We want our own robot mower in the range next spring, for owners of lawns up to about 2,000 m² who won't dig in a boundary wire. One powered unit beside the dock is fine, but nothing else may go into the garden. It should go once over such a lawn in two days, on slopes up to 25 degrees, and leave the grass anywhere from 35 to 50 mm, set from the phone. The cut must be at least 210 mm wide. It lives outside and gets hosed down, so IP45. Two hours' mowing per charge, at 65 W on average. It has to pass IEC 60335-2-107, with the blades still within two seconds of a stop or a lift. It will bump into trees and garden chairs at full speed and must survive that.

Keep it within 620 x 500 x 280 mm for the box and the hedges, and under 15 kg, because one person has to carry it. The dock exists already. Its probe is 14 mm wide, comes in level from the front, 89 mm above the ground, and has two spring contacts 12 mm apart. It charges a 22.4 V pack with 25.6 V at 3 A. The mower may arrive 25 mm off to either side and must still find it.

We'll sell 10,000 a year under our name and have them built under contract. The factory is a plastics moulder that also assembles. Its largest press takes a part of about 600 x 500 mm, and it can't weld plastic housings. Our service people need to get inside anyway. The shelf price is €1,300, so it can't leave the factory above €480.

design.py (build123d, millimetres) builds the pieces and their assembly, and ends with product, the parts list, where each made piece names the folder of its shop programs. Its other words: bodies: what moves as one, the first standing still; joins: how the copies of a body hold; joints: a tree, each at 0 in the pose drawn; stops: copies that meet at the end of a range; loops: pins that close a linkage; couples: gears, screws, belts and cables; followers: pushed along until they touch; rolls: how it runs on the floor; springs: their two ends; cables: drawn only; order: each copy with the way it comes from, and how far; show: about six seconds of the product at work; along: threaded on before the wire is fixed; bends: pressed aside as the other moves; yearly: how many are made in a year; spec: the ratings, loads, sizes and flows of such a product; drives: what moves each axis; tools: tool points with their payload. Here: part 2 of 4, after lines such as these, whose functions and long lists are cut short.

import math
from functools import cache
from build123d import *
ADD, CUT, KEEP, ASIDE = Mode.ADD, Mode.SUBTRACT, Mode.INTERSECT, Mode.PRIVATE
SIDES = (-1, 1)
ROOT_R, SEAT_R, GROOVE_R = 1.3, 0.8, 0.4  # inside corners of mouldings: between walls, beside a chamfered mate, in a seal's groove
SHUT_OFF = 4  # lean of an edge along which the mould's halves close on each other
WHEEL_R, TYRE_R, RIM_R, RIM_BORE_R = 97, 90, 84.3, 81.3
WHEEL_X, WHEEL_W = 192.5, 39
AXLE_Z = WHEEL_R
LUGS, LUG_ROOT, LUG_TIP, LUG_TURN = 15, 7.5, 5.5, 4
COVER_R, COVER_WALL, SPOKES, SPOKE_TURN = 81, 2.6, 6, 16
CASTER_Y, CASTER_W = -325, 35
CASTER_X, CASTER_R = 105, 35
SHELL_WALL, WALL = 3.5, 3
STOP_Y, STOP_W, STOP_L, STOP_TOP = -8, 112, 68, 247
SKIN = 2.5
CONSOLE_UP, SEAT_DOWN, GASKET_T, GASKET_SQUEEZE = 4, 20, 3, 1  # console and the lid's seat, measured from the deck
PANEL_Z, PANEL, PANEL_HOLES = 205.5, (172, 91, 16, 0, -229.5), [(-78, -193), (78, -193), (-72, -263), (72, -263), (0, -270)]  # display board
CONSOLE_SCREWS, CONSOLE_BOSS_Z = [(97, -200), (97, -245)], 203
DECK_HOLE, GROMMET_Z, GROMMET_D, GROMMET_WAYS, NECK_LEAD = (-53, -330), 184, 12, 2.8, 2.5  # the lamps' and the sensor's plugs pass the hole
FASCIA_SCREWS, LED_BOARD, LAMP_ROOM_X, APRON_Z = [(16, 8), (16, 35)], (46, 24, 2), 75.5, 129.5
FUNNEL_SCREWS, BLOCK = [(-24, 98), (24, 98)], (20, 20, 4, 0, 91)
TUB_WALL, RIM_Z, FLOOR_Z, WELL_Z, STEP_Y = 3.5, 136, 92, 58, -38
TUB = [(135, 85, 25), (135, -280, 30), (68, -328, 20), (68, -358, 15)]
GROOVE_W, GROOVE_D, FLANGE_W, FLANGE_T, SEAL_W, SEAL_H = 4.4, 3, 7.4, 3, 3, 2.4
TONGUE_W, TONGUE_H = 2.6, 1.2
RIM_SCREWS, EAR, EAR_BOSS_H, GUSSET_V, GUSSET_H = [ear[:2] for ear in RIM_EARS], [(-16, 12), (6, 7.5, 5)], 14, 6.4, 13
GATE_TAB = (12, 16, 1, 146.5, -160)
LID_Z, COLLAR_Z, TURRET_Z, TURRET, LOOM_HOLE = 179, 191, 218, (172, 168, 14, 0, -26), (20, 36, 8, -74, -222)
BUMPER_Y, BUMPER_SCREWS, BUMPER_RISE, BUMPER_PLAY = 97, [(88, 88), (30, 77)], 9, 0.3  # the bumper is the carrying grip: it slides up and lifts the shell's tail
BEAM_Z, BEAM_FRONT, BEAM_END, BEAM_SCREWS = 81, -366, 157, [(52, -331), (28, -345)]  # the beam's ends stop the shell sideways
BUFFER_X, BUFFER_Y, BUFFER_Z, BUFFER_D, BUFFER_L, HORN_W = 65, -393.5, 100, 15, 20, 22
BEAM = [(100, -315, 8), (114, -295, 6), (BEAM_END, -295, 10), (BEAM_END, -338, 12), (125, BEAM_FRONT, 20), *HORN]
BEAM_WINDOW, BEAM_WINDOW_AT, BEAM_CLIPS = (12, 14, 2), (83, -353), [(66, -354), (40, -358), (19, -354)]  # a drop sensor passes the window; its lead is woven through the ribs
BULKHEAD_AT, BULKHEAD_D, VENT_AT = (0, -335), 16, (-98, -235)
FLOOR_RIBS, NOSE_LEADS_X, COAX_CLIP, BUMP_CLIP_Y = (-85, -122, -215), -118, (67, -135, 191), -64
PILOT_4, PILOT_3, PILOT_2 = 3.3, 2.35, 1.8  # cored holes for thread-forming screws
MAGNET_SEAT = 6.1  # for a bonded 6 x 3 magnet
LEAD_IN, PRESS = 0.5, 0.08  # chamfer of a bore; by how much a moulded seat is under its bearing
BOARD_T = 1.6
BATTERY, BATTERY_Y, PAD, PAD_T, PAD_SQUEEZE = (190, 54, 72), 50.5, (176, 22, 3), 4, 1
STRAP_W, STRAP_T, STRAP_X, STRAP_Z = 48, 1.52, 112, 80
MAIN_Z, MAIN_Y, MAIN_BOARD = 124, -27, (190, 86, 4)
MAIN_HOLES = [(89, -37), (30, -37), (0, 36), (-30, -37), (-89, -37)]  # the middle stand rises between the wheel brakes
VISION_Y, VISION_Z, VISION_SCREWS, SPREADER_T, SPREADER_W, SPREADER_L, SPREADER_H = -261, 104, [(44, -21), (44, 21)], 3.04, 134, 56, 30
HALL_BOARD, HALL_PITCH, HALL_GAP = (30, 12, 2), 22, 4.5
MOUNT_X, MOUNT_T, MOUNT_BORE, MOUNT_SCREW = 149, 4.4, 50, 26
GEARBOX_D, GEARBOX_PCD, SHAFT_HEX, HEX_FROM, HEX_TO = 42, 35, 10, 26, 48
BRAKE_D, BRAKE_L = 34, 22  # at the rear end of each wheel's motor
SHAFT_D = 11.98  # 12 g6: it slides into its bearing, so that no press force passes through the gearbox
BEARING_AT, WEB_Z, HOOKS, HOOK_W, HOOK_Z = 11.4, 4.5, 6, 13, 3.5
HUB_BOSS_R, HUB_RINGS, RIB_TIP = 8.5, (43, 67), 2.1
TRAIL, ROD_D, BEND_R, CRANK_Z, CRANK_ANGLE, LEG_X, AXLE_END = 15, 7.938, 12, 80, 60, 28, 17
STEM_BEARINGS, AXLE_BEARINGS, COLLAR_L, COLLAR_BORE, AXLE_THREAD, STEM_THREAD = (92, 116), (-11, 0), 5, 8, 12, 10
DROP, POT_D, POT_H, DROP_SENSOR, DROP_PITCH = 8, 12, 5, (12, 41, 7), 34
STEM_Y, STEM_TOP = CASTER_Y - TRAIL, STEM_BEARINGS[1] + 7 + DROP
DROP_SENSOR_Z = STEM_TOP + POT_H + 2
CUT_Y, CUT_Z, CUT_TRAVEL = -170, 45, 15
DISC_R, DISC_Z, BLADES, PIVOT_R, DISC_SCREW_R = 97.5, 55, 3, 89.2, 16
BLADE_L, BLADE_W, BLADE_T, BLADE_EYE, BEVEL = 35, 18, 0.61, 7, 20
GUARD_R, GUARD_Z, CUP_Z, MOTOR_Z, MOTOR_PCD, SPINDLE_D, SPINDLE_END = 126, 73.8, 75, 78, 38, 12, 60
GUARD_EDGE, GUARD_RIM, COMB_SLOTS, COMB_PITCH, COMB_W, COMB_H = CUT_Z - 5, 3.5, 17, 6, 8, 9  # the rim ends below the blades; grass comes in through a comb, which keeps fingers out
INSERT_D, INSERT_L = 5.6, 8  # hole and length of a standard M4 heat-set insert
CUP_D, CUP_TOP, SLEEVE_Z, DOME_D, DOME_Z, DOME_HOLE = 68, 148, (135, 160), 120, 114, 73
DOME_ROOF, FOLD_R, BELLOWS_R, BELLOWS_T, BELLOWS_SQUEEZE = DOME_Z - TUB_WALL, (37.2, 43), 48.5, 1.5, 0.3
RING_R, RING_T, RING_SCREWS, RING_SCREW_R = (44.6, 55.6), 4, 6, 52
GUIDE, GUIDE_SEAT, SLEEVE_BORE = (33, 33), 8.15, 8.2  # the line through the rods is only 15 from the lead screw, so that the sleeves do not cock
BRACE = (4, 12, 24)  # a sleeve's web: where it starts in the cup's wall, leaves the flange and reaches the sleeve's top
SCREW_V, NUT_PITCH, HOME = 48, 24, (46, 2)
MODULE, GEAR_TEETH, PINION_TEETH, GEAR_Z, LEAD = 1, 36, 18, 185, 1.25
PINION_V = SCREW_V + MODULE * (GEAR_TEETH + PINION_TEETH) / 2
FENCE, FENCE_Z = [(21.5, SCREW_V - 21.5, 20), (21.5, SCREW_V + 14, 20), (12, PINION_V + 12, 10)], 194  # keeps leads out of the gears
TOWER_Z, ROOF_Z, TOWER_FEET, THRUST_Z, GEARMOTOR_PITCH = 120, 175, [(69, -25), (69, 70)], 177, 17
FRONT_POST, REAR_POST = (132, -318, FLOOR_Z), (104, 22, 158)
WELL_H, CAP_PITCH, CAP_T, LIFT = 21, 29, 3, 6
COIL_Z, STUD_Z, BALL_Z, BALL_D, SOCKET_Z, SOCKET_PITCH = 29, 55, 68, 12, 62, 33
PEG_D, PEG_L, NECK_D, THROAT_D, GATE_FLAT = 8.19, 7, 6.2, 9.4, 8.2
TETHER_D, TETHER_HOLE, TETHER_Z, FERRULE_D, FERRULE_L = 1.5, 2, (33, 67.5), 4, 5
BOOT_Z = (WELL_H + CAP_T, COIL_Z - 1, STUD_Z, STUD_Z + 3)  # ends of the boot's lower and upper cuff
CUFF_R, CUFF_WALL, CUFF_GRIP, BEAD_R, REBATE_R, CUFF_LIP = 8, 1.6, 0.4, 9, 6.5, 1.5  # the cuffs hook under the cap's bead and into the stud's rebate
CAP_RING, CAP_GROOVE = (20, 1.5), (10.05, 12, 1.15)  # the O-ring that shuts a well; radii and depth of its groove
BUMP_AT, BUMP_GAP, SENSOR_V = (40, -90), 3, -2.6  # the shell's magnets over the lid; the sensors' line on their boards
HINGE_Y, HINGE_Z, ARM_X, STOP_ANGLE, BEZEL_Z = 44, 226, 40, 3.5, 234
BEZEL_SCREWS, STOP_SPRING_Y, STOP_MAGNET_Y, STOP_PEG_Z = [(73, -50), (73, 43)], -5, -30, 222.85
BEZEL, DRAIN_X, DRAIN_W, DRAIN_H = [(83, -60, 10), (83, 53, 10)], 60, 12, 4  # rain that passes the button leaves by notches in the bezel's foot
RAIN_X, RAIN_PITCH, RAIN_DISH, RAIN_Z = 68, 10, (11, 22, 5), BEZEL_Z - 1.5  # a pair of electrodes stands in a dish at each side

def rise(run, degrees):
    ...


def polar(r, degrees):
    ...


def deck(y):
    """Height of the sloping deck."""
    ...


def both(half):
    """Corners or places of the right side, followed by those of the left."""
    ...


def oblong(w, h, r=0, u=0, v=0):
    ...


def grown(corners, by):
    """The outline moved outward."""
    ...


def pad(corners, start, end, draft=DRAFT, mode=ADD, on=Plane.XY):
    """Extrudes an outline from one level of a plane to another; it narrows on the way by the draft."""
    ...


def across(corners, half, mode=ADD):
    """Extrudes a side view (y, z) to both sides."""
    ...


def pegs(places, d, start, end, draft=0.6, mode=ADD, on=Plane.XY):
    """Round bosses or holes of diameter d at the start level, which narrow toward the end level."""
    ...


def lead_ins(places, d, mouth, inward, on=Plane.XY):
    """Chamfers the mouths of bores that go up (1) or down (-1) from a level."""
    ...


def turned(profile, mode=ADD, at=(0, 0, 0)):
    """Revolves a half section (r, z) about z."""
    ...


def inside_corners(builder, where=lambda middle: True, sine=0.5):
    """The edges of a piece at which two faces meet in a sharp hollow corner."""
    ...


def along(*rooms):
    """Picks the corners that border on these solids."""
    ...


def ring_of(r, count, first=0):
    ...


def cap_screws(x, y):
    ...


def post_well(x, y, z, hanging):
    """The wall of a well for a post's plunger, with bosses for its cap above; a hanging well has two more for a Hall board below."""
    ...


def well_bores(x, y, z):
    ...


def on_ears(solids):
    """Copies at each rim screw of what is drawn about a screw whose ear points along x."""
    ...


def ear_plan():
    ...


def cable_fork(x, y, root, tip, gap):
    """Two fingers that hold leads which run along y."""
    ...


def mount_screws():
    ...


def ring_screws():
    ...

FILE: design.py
@cache
def lid_body(wall):
    seat = lambda y: (y, deck(y) - SEAT_DOWN)
    top = [seat(-400), (*seat(-126), 20), (-88, seat(-126)[1], 10), (-72, LID_Z, 10), (120, LID_Z), (120, 100), (-400, 100)]
    with BuildPart() as body:
        pad(grown(both(TUB), -wall), RIM_Z, 215, 2)
        across(grown(top, -wall), 200, KEEP)
        roof = body.faces().filter_by(lambda f: abs(f.normal_at().X) < 1e-6 and f.normal_at().Z > 0.2)
        fillet([e for e in roof.edges() if sum(e in f.edges() for f in roof) == 1], 4.5 - wall)
        with BuildPart() as turret:
            pad(grown(oblong(*TURRET), 1.5 - wall), LID_Z - 8, TURRET_Z - min(wall, WALL), 2)
            fillet(turret.edges().group_by(Axis.Z)[-1], 4.5 - wall)
    return body.part


def saddles(start, end, length):
    """Halves of the stop button's hinge bearings."""
    for x, _ in both([(ARM_X - 4.2, 0), (ARM_X + 4.2, 0)]):
        pad(oblong(3, length, 0, x, HINGE_Y), start, end)
    pegs([(HINGE_Y, HINGE_Z)], 4.25, -ARM_X - 8, ARM_X + 8, 0, CUT, Plane.YZ)


def bump_boards():
    return [(s * BUMP_AT[0], BUMP_AT[1] - SENSOR_V) for s in SIDES]


def electrodes():
    return both([(RAIN_X, STOP_Y + s * RAIN_PITCH / 2) for s in SIDES])


def make_lid():
    plan, roof, flange = both(TUB), TURRET_Z - WALL, RIM_Z + FLANGE_T
    slope = across([(-16, RIM_Z), (3, RIM_Z), (3, flange + 1), (-11, RIM_Z + GUSSET_H), (-16, RIM_Z + GUSSET_H)], 12, ASIDE).rotate(Axis.Z, -90)
    gussets = [pad(oblong(18, 2.2, 0, -7, s * GUSSET_V), RIM_Z, RIM_Z + GUSSET_H, mode=ASIDE) & slope for s in SIDES]
    hall = [(x + s * HALL_PITCH / 2, y) for x, y in [(0, STOP_MAGNET_Y), *bump_boards()] for s in SIDES]
    with BuildPart() as lid:
        add(lid_body(0))
        pad(grown(plan, FLANGE_W), RIM_Z, RIM_Z + FLANGE_T)
        for x, y in both(CONSOLE_SCREWS):
            pegs([(x, y)], 15.5, deck(y) - SEAT_DOWN - 4, CONSOLE_BOSS_Z)
        pad(grown(oblong(*LOOM_HOLE), SKIN), 170, COLLAR_Z)
        fillet(inside_corners(lid), TUB_WALL / 2)
        add(on_ears([pad(ear_plan(), RIM_Z, flange, mode=ASIDE), *gussets]))
        pad(oblong(*GATE_TAB), RIM_Z, RIM_Z + FLANGE_T)
        add(lid_body(TUB_WALL), mode=CUT)
        tongue = [pad(grown(plan, (GROOVE_W + s * TONGUE_W) / 2), RIM_Z, RIM_Z - TONGUE_H, 0, ASIDE) for s in SIDES]
        add(tongue[1] - tongue[0])
        for x, y in both(CONSOLE_SCREWS):
            pegs([(x, y)], 10, deck(y) - SEAT_DOWN - 6, CONSOLE_BOSS_Z - WALL, mode=CUT)
        pegs(both(CONSOLE_SCREWS), 4.4, CONSOLE_BOSS_Z, CONSOLE_BOSS_Z - WALL, 0, CUT)
        pegs(both(RIM_SCREWS), 4.4, RIM_Z, RIM_Z + FLANGE_T, 0, CUT)
        pad(oblong(*LOOM_HOLE), 168, COLLAR_Z, mode=CUT)
        for post in both([REAR_POST]):
            post_well(*post, True)
        fillet(inside_corners(lid, lambda p: abs(p.Z - LID_Z + TUB_WALL) < 0.1 and abs(p.X) > TURRET[0] / 2), ROOT_R)
        for post in both([REAR_POST]):
            well_bores(*post)
        saddles(TURRET_Z - 1, HINGE_Z, 12)
        pegs([(0, STOP_SPRING_Y)], 10.4, TURRET_Z - 1, TURRET_Z + 4)
        pegs([(0, STOP_SPRING_Y)], 7, TURRET_Z + 4, TURRET_Z, mode=CUT)
        pegs(both(BEZEL_SCREWS), 6.6, roof + 1, roof - 7)
        pegs(both(BEZEL_SCREWS), PILOT_3, TURRET_Z, roof - 5.2, 0, CUT)
        pegs(electrodes(), 8, roof + 1, roof - 3)
        pegs(electrodes(), 8, TURRET_Z - 1, TURRET_Z + 3)  # collars, so that water on the lid does not join them
        pegs(electrodes(), 4.1, TURRET_Z + 3, roof - 3, 0, CUT)
        for s in SIDES:
            cable_fork(s * BUMP_AT[0], BUMP_CLIP_Y, roof + 1, roof - 10, 3.5)
            cable_fork(s * COAX_CLIP[0], COAX_CLIP[1], deck(COAX_CLIP[1]) - SEAT_DOWN - 2, COAX_CLIP[2] - 3, 1.2)
        pegs(hall, 5, roof + 1, roof - HALL_GAP)
        pegs(hall, PILOT_2, roof - HALL_GAP, roof + 1.3, 0, CUT)
    return lid.part


@cache
def bumper_body(wall):
    with BuildPart() as body:
        pad(grown(oblong(296, 56, 9, v=79), -wall), -87, -135, 2, on=Plane.XZ)
        pad(grown(both([(152, 60), (152, 125, 38)]), -wall), 40, 120, 0, KEEP)
        across(grown([(60, 40), (104, 40), (121, 64, 14), (128, 118), (60, 118)], -wall), 200, KEEP)
        pad(grown(oblong(150, 36, 14, v=83), -wall), -112, -129 + wall, 8, on=Plane.XZ)
    return body.part


def make_rear_bumper():
    slot = lambda x, z, w: oblong(w, w + BUMPER_RISE, w / 2 - 0.1, x, z - BUMPER_RISE / 2)
    with BuildPart() as bumper:
        add(bumper_body(0))
        add(bumper_body(WALL), mode=CUT)
        fillet(inside_corners(bumper, along(bumper_body(WALL))), ROOT_R)
        add([pad(slot(x, z, 20), -130, -BUMPER_Y, mode=ASIDE, on=Plane.XZ) & bumper_body(WALL / 2) for x, z in both(BUMPER_SCREWS)])
        fillet(inside_corners(bumper, along(bumper_body(WALL))), ROOT_R)
        for x, z in both(BUMPER_SCREWS):
            pad(slot(x, z, 16), -130, -BUMPER_Y - WALL, mode=CUT, on=Plane.XZ)
            pad(oblong(9, 8.5 + BUMPER_RISE, 4.2, x, z - BUMPER_RISE / 2), -BUMPER_Y, -BUMPER_Y - WALL, 0, CUT, Plane.XZ)
    return bumper.part


def buffer_places():
    return both([(BUFFER_X, BUFFER_Z)])


def drop_screws():
    return [(s * CASTER_X, STEM_Y + k * DROP_PITCH / 2) for s in SIDES for k in SIDES]


def make_front_beam():
    under, stems, top = FLOOR_Z - WALL, both([(CASTER_X, STEM_Y)]), BUFFER_Z + BUFFER_D / 2 + 1
    slope = across([(BUFFER_Y, FLOOR_Z), (BEAM_FRONT - 3, FLOOR_Z), (BUFFER_Y + WALL + 2, top), (BUFFER_Y, top)], 100, ASIDE)
    low, high = STEM_BEARINGS
    with BuildPart() as beam:
        pad(both(BEAM), FLOOR_Z, BEAM_Z)
        pad([(x, y, max(r, 2)) for x, y, r in grown(both(BEAM), -2.6)], BEAM_Z, under, mode=CUT)
        for s in SIDES:
            pad(oblong(138, 2.4, 0, s * 85, -338), under + 1, BEAM_Z)
            pad(oblong(HORN_W + 4, 2.4, 0, s * BUFFER_X, BEAM_FRONT + 1.4), under + 1, BEAM_Z)
            add(pad(oblong(HORN_W, 40, 1, s * BUFFER_X, BUFFER_Y + 20), FLOOR_Z, top, 0.5, ASIDE) & slope)  # seat of a buffer, and its two gussets
            pad(oblong(HORN_W - 4.8, 40, 2, s * BUFFER_X, BUFFER_Y + WALL + 20), FLOOR_Z, top, -0.5, CUT)
        for x, y in both(BEAM_CLIPS):
            pad(oblong(2.2, 48, 0, x, -340.5), under + 1, BEAM_Z + 3)
        pad(oblong(64, WALL, 0, 0, BEAM_FRONT + WALL / 2), FLOOR_Z, FLOOR_Z + 12, 0.5)
        pegs(stems, 28, FLOOR_Z, high + 7)
        pegs(stems, 28, FLOOR_Z, BEAM_Z)
        for x, y in drop_screws():  # hollow stands for the drop sensors
            pad([(u, v, r * (abs(v - STEM_Y) > DROP_PITCH / 2)) for u, v, r in oblong(10.4, 11, 2, x, y)], FLOOR_Z, DROP_SENSOR_Z - 9)
        for post in both([FRONT_POST]):
            post_well(*post, False)
        fillet(inside_corners(beam, lambda p: p.Z < high and (p.Z < under + 1 or p.Y > BEAM_FRONT + 2 or abs(abs(p.X) - BUFFER_X) < 7.5 and p.Y > BUFFER_Y + 2)), ROOT_R)
        for at in both(BEAM_CLIPS):
            pad(oblong(4, 3.3, 0, *at), BEAM_Z + 3, under - 1, mode=CUT)
        pegs([BULKHEAD_AT], BULKHEAD_D + 12, FLOOR_Z, under, 0, CUT)
        pad(oblong(20, 9, 0, 0, BEAM_FRONT), BEAM_Z, under, mode=CUT)  # way for the charging leads
        pegs(drop_screws(), 6.4, DROP_SENSOR_Z - 10, DROP_SENSOR_Z)
        pegs(drop_screws(), 5.6, under - ROOT_R, DROP_SENSOR_Z - 11.5, mode=CUT)
        pegs(drop_screws(), PILOT_3, DROP_SENSOR_Z, DROP_SENSOR_Z - 9, 0.25, CUT)
        pegs(stems, 22.6, BEAM_Z, low, 1.5, CUT)
        pegs(stems, 22 - PRESS, low, low + 7, 0, CUT)
        pegs(stems, 22 - PRESS, high + 7, high, 0, CUT)
        pegs(stems, 19.4, high, low + 7, mode=CUT)
        lead_ins(stems, 22, high + 7, -1)
        for x, y, z in both([FRONT_POST]):
            well_bores(x, y, z)
            pegs(cap_screws(x, y), 3.4, under, z + WELL_H - 12, mode=CUT)
        for at in both([BEAM_WINDOW_AT]):
            pad(oblong(*BEAM_WINDOW, *at), FLOOR_Z, under, 0, CUT)
        pegs(both(BEAM_SCREWS), 4.4, FLOOR_Z, under, 0, CUT)
        pegs(FUNNEL_SCREWS, 4.4, -BEAM_FRONT, -BEAM_FRONT - WALL, 0, CUT, Plane.XZ)
        pegs(buffer_places(), 4.4, -BUFFER_Y, -BUFFER_Y - WALL, 0, CUT, Plane.XZ)
    return beam.part


def bent_strip(path, t, width):
    """Sheet along a path of corners (x, z) on its upper face, bent with an inside radius of its thickness."""
    points = [Vector(p) for p in path]
    ways = [(b - a).normalized() for a, b in zip(points, points[1:])]
    upper, lower = [], []
    for p, come, go in zip(points, [ways[0], *ways], [*ways, ways[-1]]):
        turn = round(come.cross(go).Z)
        q = p + Vector(come.Y + go.Y, -come.X - go.X) * (t / (1 + come.dot(go)))
        upper.append((p.X, p.Y, t * (0, 1, 2)[turn]))
        lower.append((q.X, q.Y, t * (0, 2, 1)[turn]))
    pad([*upper, *lower[::-1]], -width / 2, width / 2, 0, on=Plane.XZ)


BATTERY_Z = WELL_Z + TUB_WALL + PAD_T - PAD_SQUEEZE
STRAP_H = BATTERY_Z + BATTERY[2] + PAD_T - PAD_SQUEEZE - STRAP_Z
STRAP_LEG, STRAP_END = BATTERY[0] / 2 + 5, STRAP_X + 8


def make_battery_strap():
    half = [(STRAP_LEG, STRAP_H + STRAP_T), (STRAP_LEG, STRAP_T), (STRAP_END, STRAP_T)]
    with BuildPart() as strap:
        bent_strip([*both(half)[3:], *half], STRAP_T, STRAP_W)
        pegs(both([(STRAP_X, 0)]), 4.5, 0, STRAP_T, 0, CUT)
    return strap.part


def make_battery_pad():
    with BuildPart() as foam:
        pad(oblong(*PAD), 0, PAD_T, 0)
    return foam.part


def make_heat_spreader():
    half = [(SPREADER_W / 2 - SPREADER_T, SPREADER_T), (SPREADER_W / 2 - SPREADER_T, SPREADER_H)]
    with BuildPart() as spreader:
        bent_strip([*both(half)[2:], *half], SPREADER_T, SPREADER_L)
        pegs(both(VISION_SCREWS), 3.4, 0, SPREADER_T, 0, CUT)
    return spreader.part


def bare_board(plan, holes=(), d=3.2):
    with BuildPart() as board:
        pad(plan, 0, BOARD_T, 0)
        if holes:
            pegs(holes, d, 0, BOARD_T, 0, CUT)
    return board.part


def make_main_board():
    return bare_board(oblong(*MAIN_BOARD), MAIN_HOLES)


def make_display_board():
    return bare_board(oblong(*PANEL), PANEL_HOLES)


def make_led_board():
    return bare_board(oblong(*LED_BOARD))


def make_hall_board():
    return bare_board(oblong(*HALL_BOARD), ring_of(HALL_PITCH / 2, 2), 2.4)


def make_bump_board():
    return make_hall_board()


# ---------------------------------------------------------------- stop button

@cache
def button_body(wall):
    plan = oblong(STOP_W, STOP_L, 6, v=STOP_Y)
    with BuildPart() as body:
        pad(grown(plan, 0.5 - wall), HINGE_Z, STOP_TOP - wall, 2)
        chamfer(body.edges().group_by(Axis.Z)[-1], 4 - 0.6 * wall)
    return body.part


def make_stop_button():
    roof, front, rear = STOP_TOP - SKIN, STOP_Y - STOP_L / 2, STOP_Y + STOP_L / 2
    with BuildPart() as button:
        add(button_body(0))
        for s in SIDES:
            pad(oblong(3, 7, 0, s * 25, front - 2), HINGE_Z, BEZEL_Z - SKIN)  # catches under the bezel
            arm = [(s * ARM_X + u, v) for u, v in both([(11, rear - 2), (11, rear + 3), (2, HINGE_Y - 8.5), (2, HINGE_Y + 4)])]
            pad(arm, HINGE_Z, HINGE_Z + 3.5)
            pad(oblong(4, HINGE_Y + 6 - rear, 0, s * ARM_X, (HINGE_Y + 2 + rear) / 2), HINGE_Z, HINGE_Z - 3.5)
            pegs([(HINGE_Y, HINGE_Z)], 4, s * ARM_X - 6, s * ARM_X + 6, 0, on=Plane.YZ)
        add(button_body(SKIN), mode=CUT)
        pegs([(0, STOP_SPRING_Y)], 10.4, roof + 1, roof - 4)
        pegs([(0, STOP_SPRING_Y)], 7.4, roof - 4, roof, mode=CUT)
        feet = [(x, STOP_MAGNET_Y) for x in (-ARM_X, 0, ARM_X)]  # they land on the lid and take a blow off the arms
        pegs(feet, 10.4, roof + 1, STOP_PEG_Z)
        pegs(feet, 5.4, STOP_PEG_Z, roof, mode=CUT)
        pegs([(0, STOP_MAGNET_Y)], MAGNET_SEAT, STOP_PEG_Z, STOP_PEG_Z + 3, 0, CUT)
    return button.part


def bezel_drains():
    return [pad(oblong(DRAIN_W, 4 * SKIN, 0, s * DRAIN_X, y), TURRET_Z, TURRET_Z + DRAIN_H, SHUT_OFF, ASIDE) for _, y, _ in BEZEL for s in SIDES]


def make_stop_bezel():
    plan, roof, screws = both(BEZEL), BEZEL_Z - SKIN, both(BEZEL_SCREWS)
    with BuildPart() as bezel:
        pad(plan, TURRET_Z, BEZEL_Z)
        fillet(bezel.edges().group_by(Axis.Z)[-1], 2)
        pad(grown(plan, -SKIN), TURRET_Z, roof, mode=CUT)
        fillet(inside_corners(bezel), ROOT_R)
        pad(grown(oblong(STOP_W, STOP_L, 6, v=STOP_Y), 1.3), BEZEL_Z, roof, 0, CUT)
        saddles(roof + 1, HINGE_Z, 14.4)
        pegs(screws, 11, roof + 1, TURRET_Z)
        fillet(inside_corners(bezel, lambda p: abs(p.X) > ARM_X + 10), GROOVE_R)
        pegs(screws, 7, BEZEL_Z, TURRET_Z + 2, mode=CUT)
        pegs(screws, 3.3, TURRET_Z, TURRET_Z + 2, 0, CUT)
        for s in SIDES:
            dish = oblong(*RAIN_DISH, s * RAIN_X, STOP_Y)
            pad(grown(dish, 2), roof + 0.5, RAIN_Z - SKIN, 15)
            pad(dish, BEZEL_Z, RAIN_Z, 30, CUT)
        pegs(electrodes(), 4.3, RAIN_Z, RAIN_Z - SKIN, 0, CUT)
        add(bezel_drains(), mode=CUT)
    return bezel.part


ELECTRODE = [(0, -29), (1.6, -29), (2, -28), (2, 0), (3.6, 0), (3.6, 1), (2.6, 2), (0, 2)]  # its tail takes a standard 4 mm bullet receptacle


def make_rain_electrode():
    with BuildPart() as pin:
        turned(ELECTRODE)
    return pin.part


# wire, outside diameter, active coils, free and fitted length
STOP_SPRING = (1.1, 13, 6, 34, STOP_TOP - SKIN - TURRET_Z)
LIFT_SPRING = (1, 16.4, 3.5, 24, WELL_H - 4)
BUMP_SPRING = (2, 12.1, 7, 28, STUD_Z - COIL_Z)


def coil(wire, outer, coils, free, fitted):
    with BuildPart() as spring:
        pegs([(0, 0)], outer, 0, fitted, 0)
        pegs([(0, 0)], outer - 2 * wire, 0, fitted, 0, CUT)
    return spring.part


def make_stop_spring():
    return coil(*STOP_SPRING)


# ---------------------------------------------------------------- shell posts

def make_lift_spring():
    return coil(*LIFT_SPRING)


def make_bump_spring():
    return coil(*BUMP_SPRING)


def make_plunger():
    with BuildPart() as plunger:
        pegs([(0, 0)], 18, 4, 0)
        chamfer(plunger.edges().group_by(Axis.Z)[0], ROOT_R)
        pad(oblong(4, 12, 0, GATE_FLAT + 2), 0, 4, mode=CUT)  # keeps the gate's scar off the well's wall
        pegs([(0, 0)], 10, 4, COIL_Z, 0.5)
        pegs([(0, 0)], PEG_D, COIL_Z, COIL_Z + PEG_L, 0)
        chamfer(plunger.edges().sort_by(Axis.Z)[-1], 0.6)
        pegs([(0, 0)], 5.2, 0, TETHER_Z[0], mode=CUT)
        pegs([(0, 0)], TETHER_HOLE, TETHER_Z[0], COIL_Z + PEG_L, 0, CUT)
        pegs([(0, 0)], MAGNET_SEAT, 0, 3, 0, CUT)
    return plunger.part


def make_post_cap():
    (foot, top), (inner, outer, depth) = BOOT_Z[:2], CAP_GROOVE
    with BuildPart() as cap:
        pad([(0, -36, 4.6), (13.7, 0, 12.4), (0, 36, 4.6), (-13.7, 0, 12.4)], WELL_H, WELL_H + CAP_T)
        pegs([(0, 0)], 13.8, WELL_H, 4 + LIFT)
        turned([(0, foot), (CUFF_R, foot), (CUFF_R, top - CUFF_LIP), (BEAD_R, top - CUFF_LIP + 0.05), (BEAD_R, top - LEAD_IN), (BEAD_R - LEAD_IN, top), (0, top)])
        turned([(inner, WELL_H), (outer, WELL_H), (outer - 0.03, WELL_H + depth, GROOVE_R), (inner + 0.03, WELL_H + depth, GROOVE_R)], CUT)
        pegs([(0, 0)], 10.25, 4 + LIFT, COIL_Z - 1, 0.5, CUT)
        lead_ins([(0, 0)], 10.25, 4 + LIFT, 1)
        pegs(ring_of(CAP_PITCH / 2, 2, 90), 3.3, WELL_H, WELL_H + CAP_T, 0, CUT)
    return cap.part


def stud_bores():
    """The tether's way up from the peg, and the recess for its ferrule in the ball."""
    way = [*pegs([(0, 0)], 4, STUD_Z - PEG_L, STUD_Z + 1, mode=ASIDE), *pegs([(0, 0)], TETHER_HOLE + 0.3, STUD_Z + 1, TETHER_Z[1], mode=ASIDE)]
    return way, pegs([(0, 0)], FERRULE_D + 0.6, BALL_Z + BALL_D / 2, TETHER_Z[1], mode=ASIDE)


def make_post_stud():
    peg, neck, foot = PEG_D / 2, NECK_D / 2, STUD_Z - PEG_L
    way, recess = stud_bores()
    with BuildPart() as stud:
        turned([(0, foot), (peg - 0.6, foot), (peg, foot + 0.6), (peg, STUD_Z), (CUFF_R, STUD_Z + 0.05), (CUFF_R, STUD_Z + CUFF_LIP - 0.05), (REBATE_R, STUD_Z + CUFF_LIP, GROOVE_R),
                (REBATE_R, STUD_Z + 3.1), (neck, STUD_Z + 3.3, 1), (neck, BALL_Z), (0, BALL_Z)])
        with Locations((0, 0, BALL_Z)):
            Sphere(BALL_D / 2)
        add([*way, *recess], mode=CUT)
    return stud.part


def convolutions(r_in, r_out, low, high, count, t):
    """Outer and inner side of a bellows' wall, from the bottom up."""
    step = (high - low) / (2 * count)
    middle = [((r_in, r_out)[k % 2], low + k * step) for k in range(2 * count + 1)]
    shift = t / 2 * math.hypot(r_out - r_in, step) / step
    return [(r + shift, z) for r, z in middle], [(r - shift, z) for r, z in middle]


def boot_folds():
    return convolutions(7.6, 10.6, BOOT_Z[1] + 1.7, BOOT_Z[2] - 1.5, 5, 1)


def make_post_boot():
    (foot, low, high, top), (outer, inner) = BOOT_Z, boot_folds()
    bead, cuff, lip = (r - CUFF_GRIP for r in (BEAD_R, CUFF_R, REBATE_R))
    wide, narrow = bead + CUFF_WALL, cuff + CUFF_WALL
    lower_cuff = [(bead, low), (bead, low - CUFF_LIP), (cuff, low - CUFF_LIP), (cuff, foot), (wide, foot), (wide, low)]
    upper_cuff = [(narrow, high), (narrow, top - 1), (narrow - LEAD_IN, top), (lip, top), (lip, high + CUFF_LIP), (cuff, high + CUFF_LIP), (cuff, high)]
    with BuildPart() as boot:
        turned([*lower_cuff, *outer, *upper_cuff, *inner[::-1]])
    return boot.part


def make_post_socket():
    with BuildPart() as socket:
        pad([(0, -30, 4.4), (10.4, 0, 9.6), (0, 30, 4.4), (-10.4, 0, 9.6)], SOCKET_Z, SOCKET_Z + 3)
        turned([(0, SOCKET_Z + 1), (9.2, SOCKET_Z + 1), (8.9, BALL_Z + 8.5, 7), (0, BALL_Z + 8.5)])
        with Locations((0, 0, BALL_Z)):
            Sphere(BALL_D / 2 + 0.02, mode=CUT)
        turned([(0, SOCKET_Z), (6.4, SOCKET_Z), (THROAT_D / 2, SOCKET_Z + 2.1), (THROAT_D / 2, BALL_Z), (0, BALL_Z)], CUT)
        pegs(ring_of(SOCKET_PITCH / 2, 2, 90), 3.2, SOCKET_Z, SOCKET_Z + 3, 0, CUT)
    return socket.part


# ---------------------------------------------------------------- drive wheels

def hexagon(flats):
    return ring_of(flats / math.sqrt(3), 6)


def spun(corners, degrees):
    c, s = polar(1, degrees)
    return [(u * c - v * s, u * s + v * c, *rest) for u, v, *rest in corners]

def make_motor_mount():
    top, seat = BEARING_AT + 9, (21 - PRESS) / 2
    with BuildPart() as mount:
        pad(oblong(2 * MOUNT_SCREW + 15, 2 * MOUNT_SCREW + 15, 7.5), 0, MOUNT_T)
        pegs([(0, 0)], MOUNT_BORE - 0.3, 0, -10)
        chamfer(mount.edges().sort_by(Axis.Z)[0], LEAD_IN)
        pegs([(0, 0)], GEARBOX_D + 0.8, -10, 0, mode=CUT)
        fillet(inside_corners(mount), SEAT_R)
        turned([(0, MOUNT_T), (13.8, MOUNT_T), (13.4, top), (0, top)])
        for k in range(4):
            rib = Plane.XY.rotated((0, 0, 45 + 90 * k))
            slope = pad([(11, MOUNT_T), (26, MOUNT_T), (26, MOUNT_T + 2), (15, top), (11, top)], -2, 2, 0, ASIDE, Plane.XZ.rotated((0, 0, 45 + 90 * k)))
            add(pad(oblong(14, 2.6, 0, 18.5), MOUNT_T, top, mode=ASIDE, on=rib) & slope)
        fillet(inside_corners(mount), ROOT_R)
        pegs(ring_of(GEARBOX_PCD / 2, 4), 7.3, MOUNT_T, MOUNT_T + ROOT_R, -5, CUT)  # room for the screws' heads
        turned([(25.85, 0), (28.65, 0), (28.6, 1.5, GROOVE_R), (25.9, 1.5, GROOVE_R)], CUT)  # for a 52 x 2 O-ring
        turned([(0, 0), (12.55, 0), (12.55, 2.2), (10.5, 2.2), (10.4, BEARING_AT - 2.4), (9.1, BEARING_AT - 2.4), (9.2, BEARING_AT), (seat, BEARING_AT), (seat, BEARING_AT + 5), (10.5, top - 0.4), (10.9, top), (0, top)], CUT)
        pegs(ring_of(GEARBOX_PCD / 2, 4), 4.4, 0, MOUNT_T, 0, CUT)
        pegs(ring_of(GEARBOX_PCD / 2, 4), 6.5, 0, 0.8, 0, CUT)  # for 4 x 1 O-rings
        pegs([(u, v - AXLE_Z) for u, v in mount_screws()], 4.4, 0, MOUNT_T, 0, CUT)
    return mount.part


def rim_outside():
    return [(RIM_R - 0.2, -WHEEL_W / 2), (RIM_R, 0), (RIM_R - 0.2, WHEEL_W / 2)]


def hub_cell(inner, outer, ribs):
    """The pocket between two rings of the hub and two of its ribs, rounded all round its floor and sides."""
    mouth = -WHEEL_W / 2
    with BuildPart() as cell:
        turned([*inner, *outer[::-1]])
        pad(grown([(0, 0), polar(2 * RIM_R, -180 / ribs), polar(2 * RIM_R, 180 / ribs)], -RIB_TIP / 2), mouth, WEB_Z, 0.6, KEEP)
        fillet(cell.edges().filter_by(lambda e: e.center().Z > mouth + 1), ROOT_R)
    return cell.part


def make_wheel_hub():
    half, web, nose = WHEEL_W / 2, WEB_Z + WALL, MOUNT_X + HEX_FROM - WHEEL_X
    side = lambda r, s: [(r + s * (RIB_TIP / 2 + rise(WEB_Z + half, 0.6)), WEB_Z), (r + s * RIB_TIP / 2, -half)]
    (near, far), ribs, rim = HUB_RINGS, 2 * HOOKS, [(RIM_BORE_R - 0.3, WEB_Z), (RIM_BORE_R, -half)]
    rows = ((side(HUB_BOSS_R, 1), side(near, -1), ribs, 0), (side(near, 1), side(far, -1), 2 * ribs, 0.5), (side(far, 1), rim, ribs, 0))
    with BuildPart() as hub:
        turned([*rim_outside(), (RIM_BORE_R + 0.15, half), (RIM_BORE_R, web), (0, web), (0, nose), (HUB_BOSS_R, nose), (RIM_BORE_R, -half)])
        for k in range(HOOKS):
            pad(spun(oblong(12, 2.4, 0.8, RIM_BORE_R - 5), 360 / HOOKS * (k + 0.5)), web - 1, half, 0.6)  # the cover's seats
        fillet(inside_corners(hub, lambda p: p.Z > WEB_Z), ROOT_R)
        for inner, outer, count, first in rows:
            cell = hub_cell(inner, outer, count)
            add([Rot(Z=360 / count * (k + first)) * cell for k in range(count)], mode=CUT)
        for k in range(HOOKS):
            slot = pad(spun(oblong(10, HOOK_W + 1, 0, RIM_BORE_R - 0.5), 360 / HOOKS * k), -half, web + ROOT_R, 0.5, ASIDE)
            add(slot & turned([(70, -half), (RIM_BORE_R + 1.2, -half), (RIM_BORE_R + 1, HOOK_Z), (RIM_BORE_R, HOOK_Z), (RIM_BORE_R, web), (RIM_BORE_R + 0.15, half), (70, half)], ASIDE), mode=CUT)
        pad(hexagon(SHAFT_HEX + 0.1), nose, WEB_Z, 0, CUT)
        pad(hexagon(SHAFT_HEX + 0.1 + 2 * LEAD_IN), nose, nose + 1.5 * LEAD_IN, 45, CUT)
        pegs([(0, 0)], 6.6, WEB_Z, web, 0, CUT)
    return hub.part


def make_wheel_tread():
    half = WHEEL_W / 2
    lug = [(TYRE_R - 2, -LUG_ROOT / 2 - 0.3), (WHEEL_R, -LUG_TIP / 2, 1), (WHEEL_R, LUG_TIP / 2, 1), (TYRE_R - 2, LUG_ROOT / 2 + 0.3)]
    with BuildPart() as tread:
        turned([*rim_outside(), (TYRE_R - 0.4, half, 1.5), (TYRE_R, 0), (TYRE_R - 0.4, -half, 1.5)])
        add([pad(spun(lug, 180 / LUGS * k), 0, (half - 0.5) * (-1) ** k, 0.6, ASIDE) for k in range(2 * LUGS)])
    return tread.part


def hook_wedges(end):
    """The cover's hooks narrow from its rim toward their barbs."""
    return [pad(spun(oblong(20, HOOK_W, 0, COVER_R), 360 / HOOKS * k), WHEEL_W / 2, end, SHUT_OFF, ASIDE) for k in range(HOOKS)]


def make_wheel_cover():
    foot, face, cap = WHEEL_W / 2, 27, 32.5
    outer = [(COVER_R, foot), (COVER_R - 0.05, foot + 1.5), (COVER_R - 8, face, 3), (19.5, face, 1), (14, cap, 1), (0, cap)]
    inner = [(0, cap - COVER_WALL), (13, cap - COVER_WALL, ROOT_R), (18.5, face - COVER_WALL), (COVER_R - 8.7, face - COVER_WALL, ROOT_R), (COVER_R - 2.2, foot + 0.4), (COVER_R - 2.2, foot)]
    hook = [(COVER_R, foot), (COVER_R - 2.2, foot), (COVER_R - 1.9, -0.5), (COVER_R, -0.5), (RIM_BORE_R + 0.7, HOOK_Z - 0.8), (RIM_BORE_R + 0.7, HOOK_Z - 0.1), (COVER_R + 0.15, HOOK_Z - 0.1)]
    with BuildPart() as cover:
        turned([*outer, *inner])
        for k in range(SPOKES):
            spoke = spun([(26, -12, 4), (68, -7, 5), (68, 7, 5), (26, 12, 4)], SPOKE_TURN + 360 / SPOKES * k)
            pad(spoke, face, face + 0.8, 20)
            pad(grown(spoke, -1), face - COVER_WALL, face - COVER_WALL + 0.8, 20, CUT)
        ring = turned(hook, ASIDE)
        add([ring & wedge for wedge in hook_wedges(-1)])
    return cover.part


# ---------------------------------------------------------------- casters

def fork_path(side):
    """Down the stem, over the tyre to its inner side, back by the trail and through the wheel."""
    leg = -side * LEG_X
    return [(0, 0, STEM_TOP), (0, 0, CRANK_Z), (leg, 0, CRANK_Z - rise(LEG_X, 90 - CRANK_ANGLE)), (leg, TRAIL, CASTER_R), (side * AXLE_END, TRAIL, CASTER_R)]


def make_left_fork():
    with BuildPart() as fork:
        with BuildLine():
            FilletPolyline(fork_path(1), radius=BEND_R)
        with BuildSketch(Plane.XY.offset(STEM_TOP)):
            Circle(ROD_D / 2)
        sweep()
        chamfer([end.edge() for end in fork.faces().filter_by(GeomType.PLANE)], LEAD_IN)
        turned([(0, STEM_TOP), (2, STEM_TOP), (2, STEM_TOP - STEM_THREAD), (1.65, STEM_TOP - STEM_THREAD), (1.65, STEM_TOP - STEM_THREAD - 2), (0, STEM_TOP - STEM_THREAD - 3)], CUT)
    return fork.part


def make_right_fork():
    with BuildPart() as fork:
        add(mirror(make_left_fork(), Plane.YZ, mode=ASIDE))
    return fork.part


def make_fork_collar():
    bore = COLLAR_BORE / 2
    with BuildPart() as collar:
        turned([(bore + 0.3, 0), (6, 0), (6, COLLAR_L), (bore + 0.3, COLLAR_L), (bore, COLLAR_L - 0.3), (bore, 0.3)])
    return collar.part


SPACER_D, SPACER_WALL = 11.112, 1.5


def spacer(bearings):
    """The tube between two inner rings."""
    return make_ring(SPACER_D - 2 * SPACER_WALL, SPACER_D, bearings[1] - bearings[0] - 7)


def make_stem_spacer():
    return spacer(STEM_BEARINGS)


def make_axle_spacer():
    return spacer(AXLE_BEARINGS)


CASTER_RIM, FELLOE_R = [(CASTER_R - 6.2, -14), (CASTER_R - 6, 0), (CASTER_R - 6.2, 14)], CASTER_R - 9


def make_caster_hub():
    (inner, outer), seat = AXLE_BEARINGS, (22 - PRESS) / 2
    with BuildPart() as hub:
        turned([*CASTER_RIM, (FELLOE_R + 0.2, 14), (FELLOE_R, outer - 0.5, 1), (14, outer - 0.5, 1), (13.8, outer + 7), (seat, outer + 7), (seat, outer), (9.5, outer), (9.6, inner + 7),
                (seat, inner + 7), (seat, inner), (13.8, inner), (14, inner + 7.5, 1), (FELLOE_R, inner + 7.5, 1), (FELLOE_R + 0.2, -14)])
        lead_ins([(0, 0)], 22, inner, 1)
        lead_ins([(0, 0)], 22, outer + 7, -1)
    return hub.part


def make_caster_tyre():
    half = CASTER_W / 2
    side = [(FELLOE_R + 0.2, 14), (FELLOE_R + 0.3, half), (FELLOE_R + 1.5, half), (CASTER_R - 0.8, half - 7, 13)]
    with BuildPart() as tyre:
        turned([*CASTER_RIM, *side, (CASTER_R + 0.05, 0, 20), *[(r, -z, *blend) for r, z, *blend in reversed(side)]])
    return tyre.part


# ---------------------------------------------------------------- cutter and height unit, drawn about the disc's axis

def d_hole(d, flat, start, end, mode=CUT):
    """A round bar or hole with one flat toward +x."""
    shape = pegs([(0, 0)], d, start, end, 0, ASIDE)[0] & pad(oblong(2 * d, 2 * d, 0, flat - 1.5 * d), start, end, 0, ASIDE)
    add(shape, mode=mode)


def nut_screws():
    return [(s * NUT_PITCH / 2, SCREW_V) for s in SIDES]


def sleeve_webs():
    """Two webs tie each guide sleeve to the cup's wall, under and over the flange; they carry a blow on the guard."""
    (x, y), (low, high), (start, toe, crest) = GUIDE, SLEEVE_Z, BRACE
    side = across([(start, low), (y, low), (y, high), (crest, high), (toe, CUP_TOP), (start, CUP_TOP)], CUP_D, ASIDE)
    webs = [pad(oblong(WALL, y, 0, x, y / 2), root, tip, mode=ASIDE) & side for root, tip in ((CUP_TOP - WALL, low), (CUP_TOP, high))]
    for plane in (Plane((0, 0, 0), z_dir=(y, -x, 0)), Plane.YZ):
        webs += [web.mirror(plane) for web in webs]
    return webs


def make_motor_cup():
    flange, guides = CUP_TOP - WALL, both([GUIDE])
    with BuildPart() as cup:
        pegs([(0, 0)], CUP_D + 1.6, CUP_TOP, CUP_Z)
        pegs([(0, 0)], 50.6, CUP_Z, GUARD_Z)
        pad(both([(28, -39, 24), (55, -9, 9), (55, 9, 9), (41, 43, 9), (16, 58, 6)]), CUP_TOP, flange)
        pegs(guides, 13.4, flange, SLEEVE_Z[0])
        pegs(guides, 13.4, flange, SLEEVE_Z[1])
        pegs(nut_screws(), 6.4, flange, CUP_TOP - 9)
        add(sleeve_webs())
        pegs([HOME], 10, flange, SLEEVE_Z[1] - 1)
        pegs([(0, 0)], CUP_D + 1.6 - 2 * WALL, CUP_TOP, MOTOR_Z, mode=CUT)
        fillet(inside_corners(cup, lambda p: p.Z > CUP_Z + 1, sine=0.3), ROOT_R)
        pegs(guides, SLEEVE_BORE, SLEEVE_Z[1], SLEEVE_Z[0], 0, CUT)
        lead_ins(guides, SLEEVE_BORE, SLEEVE_Z[0], 1)
        pegs([(0, SCREW_V)], 13.3, CUP_TOP, flange, 0, CUT)
        pegs(nut_screws(), PILOT_3, CUP_TOP, CUP_TOP - 9, 0, CUT)
        pegs([HOME], 5.4, flange, SLEEVE_Z[1] - 6, mode=CUT)
        pegs([HOME], MAGNET_SEAT, SLEEVE_Z[1] - 1, SLEEVE_Z[1] - 4, 0, CUT)
        pegs([(0, 0)], 25.1, MOTOR_Z, GUARD_Z, 0, CUT)
        lead_ins([(0, 0)], 25.1, MOTOR_Z, -1)
        turned([(22.7, MOTOR_Z), (24.85, MOTOR_Z), (24.8, MOTOR_Z - 1.15, GROOVE_R), (22.75, MOTOR_Z - 1.15, GROOVE_R)], CUT)  # for a 46 x 1.5 O-ring
        pegs(ring_of(MOTOR_PCD / 2, 4, 45), 4.4, MOTOR_Z, GUARD_Z, 0, CUT)
    return cup.part


def home_screws():
    return [(HOME[0], HOME[1] + s * HALL_PITCH / 2) for s in SIDES]


def tower_plan():
    return both([(61, -46, 35), (61, 93, 20)])


def cable_slot():
    return pad(oblong(16, 12, 0, 0, -44), TOWER_Z - 1, ROOF_Z - 1, 2, ASIDE)


def make_tower():
    top, guides = ROOF_Z + WALL, both([GUIDE])
    with BuildPart() as tower:
        pad(tower_plan(), TOWER_Z, top)
        fillet(tower.edges().group_by(Axis.Z)[-1], 3)
        for x, v in both(TOWER_FEET):
            pad(oblong(24, 13, 5, x - math.copysign(6, x), v), TOWER_Z, TOWER_Z + WALL)
        pad(grown(tower_plan(), -WALL), TOWER_Z, ROOF_Z, mode=CUT)
        add(pad(grown(both(FENCE), 2.2), top - 1, FENCE_Z, 0.6, ASIDE) - pad(both(FENCE), top - 1, FENCE_Z, -0.6, ASIDE))
        pegs(guides, 13, top - 1, DOME_Z + 72.5)
        pegs([(0, SCREW_V)], 24.5, top - 1, THRUST_Z + 6)
        fillet(inside_corners(tower), ROOT_R)
        add(cable_slot(), mode=CUT)
        pegs(guides, GUIDE_SEAT, ROOF_Z, DOME_Z + 70.2, 0, CUT)
        pegs([(0, SCREW_V)], 19.1, THRUST_Z + 6, THRUST_Z, 0, CUT)
        pegs([(0, SCREW_V)], 15, THRUST_Z, ROOF_Z, 0, CUT)
        lead_ins([(0, SCREW_V)], 19.1, THRUST_Z + 6, -1)
        lead_ins(guides, GUIDE_SEAT, ROOF_Z, 1)
        pegs([(0, PINION_V)], 7.1, top, ROOF_Z, 0, CUT)
        pegs([(s * GEARMOTOR_PITCH / 2, PINION_V) for s in SIDES], 3.3, top, ROOF_Z, 0, CUT)
        pegs(home_screws(), 5, top - 1, top + HALL_GAP)
        pegs(home_screws(), PILOT_2, top + HALL_GAP, top - 1.5, 0, CUT)
        pegs(both(TOWER_FEET), 4.4, TOWER_Z, TOWER_Z + WALL, 0, CUT)
    return tower.part


SCREW_END, THREAD_TOP, SCREW_TOP, CLIP_Z, FLAT, FLAT_Z = 119, 169, 193.5, 191.1, 5.2, 184.5


def make_lead_screw():
    relief = THREAD_TOP + 3
    with BuildPart() as screw:
        turned([(0, SCREW_END), (3, SCREW_END), (4, SCREW_END + 1), (4, THREAD_TOP), (3.1, THREAD_TOP), (3.1, relief), (4.5, relief), (4.5, THRUST_Z), (3, THRUST_Z),
                (3, CLIP_Z), (2, CLIP_Z), (2, CLIP_Z + 0.8), (3, CLIP_Z + 0.8), (3, SCREW_TOP - 0.4), (2.6, SCREW_TOP), (0, SCREW_TOP)])
        pad(oblong(4, 10, 0, FLAT - 1), FLAT_Z, SCREW_TOP, 0, CUT)
    return screw.part


def make_lead_nut():
    with BuildPart() as nut:
        pad(oblong(NUT_PITCH + 9, 14, 4), CUP_TOP, CUP_TOP + 3)
        pegs([(0, 0)], 13, CUP_TOP, CUP_TOP - 11)
        pegs([(0, 0)], 8, CUP_TOP + 3, CUP_TOP - 11, 0, CUT)
        pegs(ring_of(NUT_PITCH / 2, 2), 3.3, CUP_TOP, CUP_TOP + 3, 0, CUT)
    return nut.part


def involute_teeth(teeth, backlash=0.12):
    pitch = MODULE * teeth / 2
    base, root, tip = pitch * math.cos(math.radians(20)), pitch - 1.25 * MODULE, pitch + MODULE
    unrolled = lambda r: math.degrees(math.tan(a := math.acos(min(base / r, 1))) - a)
    half = lambda r: math.degrees((math.pi * MODULE / 2 - backlash) / (2 * pitch)) + unrolled(pitch) - unrolled(r)
    radii, edges = [root + (tip - root) * k / 4 for k in range(5)], []
    for k in range(teeth):
        at = 360 * k / teeth
        up, down = ([Vector(polar(r, at + s * half(r))) for r in radii[::-s]] for s in SIDES)
        edges += [Edge.make_spline(up), Edge.make_line(up[-1], down[0]), Edge.make_spline(down), Edge.make_line(down[-1], polar(root, at + 360 / teeth - half(root)))]
    return Face(Wire(edges))


def make_height_gear():
    with BuildPart() as gear:
        extrude(Pos(Z=GEAR_Z) * involute_teeth(GEAR_TEETH), 6, (0, 0, 1))
        turned([(6.4, GEAR_Z + 2.2), (14.3, GEAR_Z + 2.2), (14.4, GEAR_Z + 6), (6.3, GEAR_Z + 6)], CUT)
        pegs([(0, 0)], 9.8, GEAR_Z, THRUST_Z + 6)
        d_hole(6.15, FLAT + 0.15, THRUST_Z + 6, GEAR_Z + 6)
        pegs([(0, 0)], 6.15, THRUST_Z + 6, THRUST_Z + 7.7, 0, CUT)
    return gear.part


def make_height_pinion():
    with BuildPart() as pinion:
        extrude(Pos(Z=GEAR_Z - 0.5) * involute_teeth(PINION_TEETH), 7, (0, 0, 1))
        turned([(4, GEAR_Z + 2), (6, GEAR_Z + 2), (6.1, GEAR_Z + 6.5), (3.9, GEAR_Z + 6.5)], CUT)
        pegs([(0, 0)], 8, GEAR_Z, GEAR_Z - 3.5)
        d_hole(4.1, 3.6, GEAR_Z - 3.5, GEAR_Z + 6.5)
    return pinion.part


def bellows_folds():
    return convolutions(*FOLD_R, GUARD_Z + BELLOWS_T, DOME_ROOF - BELLOWS_T, 4, 1.2)


def make_bellows():
    outer, inner = ([side[0], *[(r, z, 0.8) for r, z in side[1:-1]], side[-1]] for side in bellows_folds())
    with BuildPart() as bellows:
        turned([(25.5, GUARD_Z), (outer[0][0], GUARD_Z), *outer, (BELLOWS_R, DOME_ROOF - BELLOWS_T), (BELLOWS_R, DOME_ROOF), (inner[0][0], DOME_ROOF), *inner[::-1], (25.5, GUARD_Z + BELLOWS_T)])
    return bellows.part


def make_bellows_ring():
    """It slips over the folds and squeezes the flange until its land meets the dome."""
    (inner, outer), foot, seat = RING_R, DOME_ROOF - RING_T, DOME_ROOF - BELLOWS_T + BELLOWS_SQUEEZE
    with BuildPart() as ring:
        turned([(inner, foot), (outer, foot), (outer - 0.1, DOME_ROOF, ROOT_R), (BELLOWS_R + 0.6, DOME_ROOF), (BELLOWS_R + 0.5, seat), (inner + 0.1, seat, 0.5)])
        pegs(ring_screws(), 3.3, foot, DOME_ROOF, 0, CUT)
    return ring.part


def comb_slots():
    slot = oblong(8, COMB_W, 0, GUARD_R - 2)
    return [pad(spun(slot, COMB_PITCH * (k - (COMB_SLOTS - 1) / 2) - 90), GUARD_EDGE, GUARD_EDGE + COMB_H, SHUT_OFF, ASIDE) for k in range(COMB_SLOTS)]


def make_blade_guard():
    under, shoulder = GUARD_Z - SKIN, CUT_Z + 17
    with BuildPart() as guard:
        turned([(10, GUARD_Z), (58, GUARD_Z, 22), (GUARD_R - 1, shoulder, 9), (GUARD_R, GUARD_EDGE), (GUARD_R - GUARD_RIM, GUARD_EDGE), (GUARD_R - 1 - GUARD_RIM + 0.1, shoulder - 2.1, 6.5), (57.8, under, 19.5),
                (12.2, under), (12, under - 5), (10.2, under - 5)])
        add(comb_slots(), mode=CUT)
        pegs(ring_of(MOTOR_PCD / 2, 4, 45), 4.4, GUARD_Z, under, 0, CUT)
    return guard.part


HUB_END, HUB_BORE, HUB_FLAT = DISC_Z + 1.5, 8.04, 7.04


def make_disc_hub():
    seat = DISC_Z + WALL
    with BuildPart() as hub:
        turned([(0, HUB_END), (7.85, HUB_END), (7.9, seat), (22, seat), (21.85, seat + 5.5), (8.6, seat + 5.5, 1), (8.2, GUARD_Z), (0, GUARD_Z)])
        d_hole(HUB_BORE, HUB_FLAT, HUB_END, GUARD_Z)
        pegs(ring_of(DISC_SCREW_R, 3, 60), 4, seat, seat + 5.5, 0, CUT)
    return hub.part


PAD_Z = CUT_Z + 0.8


def make_blade_disc():
    rim, pivots = PAD_Z + 0.8, ring_of(PIVOT_R, BLADES)
    with BuildPart() as disc:
        turned([(8, DISC_Z), (30, DISC_Z, 20), (68, rim, 23), (DISC_R, rim), (DISC_R - 0.1, rim + 6), (DISC_R - 2.3, rim + 6), (DISC_R - 2.4, rim + WALL), (68.3, rim + WALL, 20), (30.3, DISC_Z + WALL, 23), (8, DISC_Z + WALL)])
        pegs(pivots, 10, rim, PAD_Z)
        pegs(pivots, 13, rim + 1, PAD_Z + INSERT_L + 1)
        pegs(pivots, INSERT_D, PAD_Z, PAD_Z + INSERT_L + 1, 0, CUT)
        pegs(ring_of(DISC_SCREW_R, 3, 60), 4.4, DISC_Z, DISC_Z + WALL, 0, CUT)
    return disc.part


def make_blade():
    land = rise(BLADE_T, 90 - BEVEL)
    with BuildPart() as blade:
        pad(both([(BLADE_W / 2, 0), (BLADE_W / 2 - land, BLADE_T)]), -BLADE_EYE, BLADE_L - BLADE_EYE, 0, on=Plane.YZ)
        pegs([(0, 0)], 5.7, 0, BLADE_T, 0, CUT)
    return blade.part


RELIEF_D, RELIEF_L = 3.1, 1.5  # lets the shoulder seat on the insert
BLADE_SCREW = [(0, -3.6), (4.2, -3.6), (5, -2.8), (5, -1), (2.75, -1), (2.75, 0), (RELIEF_D / 2, 0), (RELIEF_D / 2, RELIEF_L), (2, RELIEF_L), (2, 7), (0, 7)]


def make_blade_screw():
    with BuildPart() as screw:
        turned(BLADE_SCREW)
        pad(hexagon(3), -3.6, -1.6, 0, CUT)
    return screw.part


# ---------------------------------------------------------------- bought parts

@cache
def make_tapping_screw(d, length):
    with BuildPart() as screw:
        turned([(0, -length), (0.1 * d, -length), (d / 2, 0.8 * d - length), (d / 2, 0), (0.95 * d, 0), (0.95 * d, 0.48 * d), (0.63 * d, 0.83 * d), (0, 0.83 * d)])
        pad(hexagon(0.75 * d), 0.83 * d, 0.35 * d, 0, CUT)
    return screw.part


@cache
def make_cap_screw(d, length, head, key):
    with BuildPart() as screw:
        turned([(0, -length), (0.4 * d, -length), (d / 2, 0.1 * d - length), (d / 2, 0), (head / 2, 0), (head / 2, 0.9 * d), (head / 2 - 0.1 * d, d), (0, d)])
        pad(hexagon(key), d, 0.45 * d, 0, CUT)
    return screw.part


@cache
def make_ring(bore, outside, width):
    with BuildPart() as ring:
        pegs([(0, 0)], outside, 0, width, 0)
        if bore:
            pegs([(0, 0)], bore, 0, width, 0, CUT)
    return ring.part


def make_nut(d, flats, height, collar=0):
    with BuildPart() as nut:
        pad(hexagon(flats), 0, height, 0)
        turned([(0, 0), (flats / 2 - 0.1, 0), (0.6 * flats, 1), (0.6 * flats, height - 1), (flats / 2 - 0.1, height), (0, height)], KEEP)
        if collar:
            pegs([(0, 0)], flats - 0.8, height, height + collar, 20)
        pegs([(0, 0)], d, 0, height + collar, 0, CUT)
    return nut.part


def make_dowel(d, length):
    with BuildPart() as dowel:
        pegs([(0, 0)], d, 0, length, 0)
        chamfer(dowel.edges().filter_by(GeomType.CIRCLE), LEAD_IN)
    return dowel.part


def make_e_clip():
    with BuildPart() as clip:
        add(make_ring(4, 9, 0.7))
        pad([(0, -1.7), (5, -2.6), (5, 2.6), (0, 1.7)], 0, 0.7, 0, CUT)
    return clip.part


@cache
def make_o_ring(bore, cord):
    with BuildPart() as ring:
        Torus((bore + cord) / 2, cord / 2)
    return ring.part


@cache
def make_lip_seal():
    with BuildPart() as seal:
        turned([(10.62, 0), (10.62, 4), (6.6, 4), (SHAFT_D / 2, 2), (SHAFT_D / 2, 1.2), (7.4, 2.6), (9.3, 2.6), (9.3, 0)])
    return seal.part


@cache
def make_insert():
    with BuildPart() as insert:
        turned([(2, -INSERT_L), (INSERT_D / 2 - 0.05, -INSERT_L), (INSERT_D / 2 + 0.02, 1 - INSERT_L), (INSERT_D / 2 + 0.02, 0), (2, 0)])  # its knurls of 6.3 melt into the boss
    return insert.part


def make_vent():
    with BuildPart() as vent:
        turned([(0, -6), (3.6, -6), (3.95, -4), (3.95, 0), (7, 0), (7, 3), (0, 3)])
    return vent.part


def make_grommet():
    r = GROMMET_D / 2
    with BuildPart() as grommet:
        turned([(0, -6), (r - 0.3, -6), (r + 0.3, -4.5), (r + 0.3, 0), (r + 2, 0), (r + 2, 2), (0, 2)])
        pegs(ring_of(GROMMET_WAYS, 3), NECK_LEAD - 0.2, -6, 2, 0, CUT)
        for k in range(3):  # slits to lay the leads in, which the hole presses shut
            pad(spun(oblong(r, 0.05, 0, GROMMET_WAYS + r / 2), 120 * k), -6, 2, 0, CUT)
    return grommet.part


def make_nose_socket():
    with BuildPart() as socket:
        turned([(0, -12), (BULKHEAD_D / 2, -12), (BULKHEAD_D / 2, 4), (6.5, 4), (6.5, 11), (0, 11)])
        pad(hexagon(20), 0, 4, 0)
        pegs([(0, 0)], 12, -12, -4, 0, CUT)
    return socket.part


def make_nose_plug():
    with BuildPart() as angled:
        turned([(0, -5), (6, -5), (6, -12), (7.5, -12), (7.5, -21), (6.5, -21), (6.5, -34, 3), (0, -34)])
        pegs([(0, -27.5)], 12, 0, 20, 2, on=Plane.XZ)
    return angled.part


@cache
def make_buffer():
    with BuildPart() as buffer:
        turned([(0, -10), (2, -10), (2, 0), (BUFFER_D / 2, 0), (BUFFER_D / 2, BUFFER_L, 1.5), (0, BUFFER_L)])
    return buffer.part


@cache
def make_pot_magnet():
    with BuildPart() as pot:
        turned([(0, -7), (2, -7), (2, 0), (POT_D / 2, 0), (POT_D / 2, POT_H), (0, POT_H)])
    return pot.part


@cache
def make_drop_sensor():
    w, length, h = DROP_SENSOR
    with BuildPart() as sensor:
        pad(oblong(w, length, 3), 0, 2.5, 0)
        pad(oblong(w, DROP_PITCH - 9, 1), 0, h, 0)
        pegs(ring_of(DROP_PITCH / 2, 2, 90), 3.2, 0, 2.5, 0, CUT)
    return sensor.part


def make_gearmotor():
    r = GEARBOX_D / 2
    with BuildPart() as case:
        turned([(0, -115 - BRAKE_L), (BRAKE_D / 2, -115 - BRAKE_L), (BRAKE_D / 2, -115), (r - 2, -115), (r, -113), (r, -56), (r - 1.5, -56), (r - 1.5, -52), (r, -52), (r, -LEAD_IN), (r - LEAD_IN, 0), (12.5, 0), (12.5, 2), (6.05, 2), (6.05, -18), (0, -18)])
        pegs(ring_of(GEARBOX_PCD / 2, 4), 4, 0, -8, 0, CUT)
    return case.part


def make_gearmotor_shaft():
    with BuildPart() as shaft:
        pegs([(0, 0)], SHAFT_D, -18, HEX_FROM - 3, 0)
        pegs([(0, 0)], SHAFT_D, HEX_FROM - 3, HEX_FROM, 20)  # lead-in for the bearing and the seal's lip
        pad(hexagon(SHAFT_HEX), HEX_FROM - 3, HEX_TO, 0)
        chamfer(shaft.edges().group_by(Axis.Z)[-1], LEAD_IN)
        pegs([(0, 0)], 6, HEX_TO, HEX_TO - 16, 0, CUT)
    return shaft.part


def make_blade_motor():
    bore = SPINDLE_D / 2 + 0.05
    with BuildPart() as case:
        turned([(bore, -2), (12.5, -2), (12.5, 0), (28.5, 0), (28.5, 12), (27.5, 12), (27.5, 54), (28.5, 54), (28.5, 66, 2), (0, 66), (0, 50), (bore, 50)])
        pad(oblong(14, 14, 2, 0, -17), 66, 79, 0)  # cable outlet
        pegs(ring_of(MOTOR_PCD / 2, 4, 45), 4, 0, 8, 0, CUT)
    return case.part


def make_blade_spindle():
    with BuildPart() as shaft:
        pegs([(0, 0)], SPINDLE_D, GUARD_Z - MOTOR_Z, 50, 0)  # the screw draws the hub against this shoulder
        d_hole(8, 7, SPINDLE_END - MOTOR_Z, GUARD_Z - MOTOR_Z, ADD)
        chamfer(shaft.edges().group_by(Axis.Z)[0], LEAD_IN)
        pegs([(0, 0)], 4, SPINDLE_END - MOTOR_Z, SPINDLE_END - MOTOR_Z + 11, 0, CUT)
    return shaft.part


def make_height_motor():
    with BuildPart() as case:
        turned([(0, -62), (12, -62), (12, -21), (12.5, -21), (12.5, 0), (3.5, 0), (3.5, 2.5), (2.05, 2.5), (2.05, -8), (0, -8)])
        pegs(ring_of(GEARMOTOR_PITCH / 2, 2), 3, 0, -6, 0, CUT)
    return case.part


def make_height_shaft():
    with BuildPart() as shaft:
        pegs([(0, 0)], 4, -8, GEAR_Z - 3.5 - ROOF_Z, 0)
        d_hole(4, 3.5, GEAR_Z - 3.5 - ROOF_Z, 16, ADD)
        chamfer(shaft.edges().group_by(Axis.Z)[-1], 0.3)
    return shaft.part


def make_block(w, length, h, r=1):
    with BuildPart() as block:
        pad(oblong(w, length, r), 0, h, 0)
    return block.part


def make_module(plan, holes, can):
    """A bought board with its screening can."""
    with BuildPart() as module:
        add(bare_board(plan, holes))
        pad(oblong(*can[:2], 1), BOARD_T, BOARD_T + can[2], 0)
    return module.part
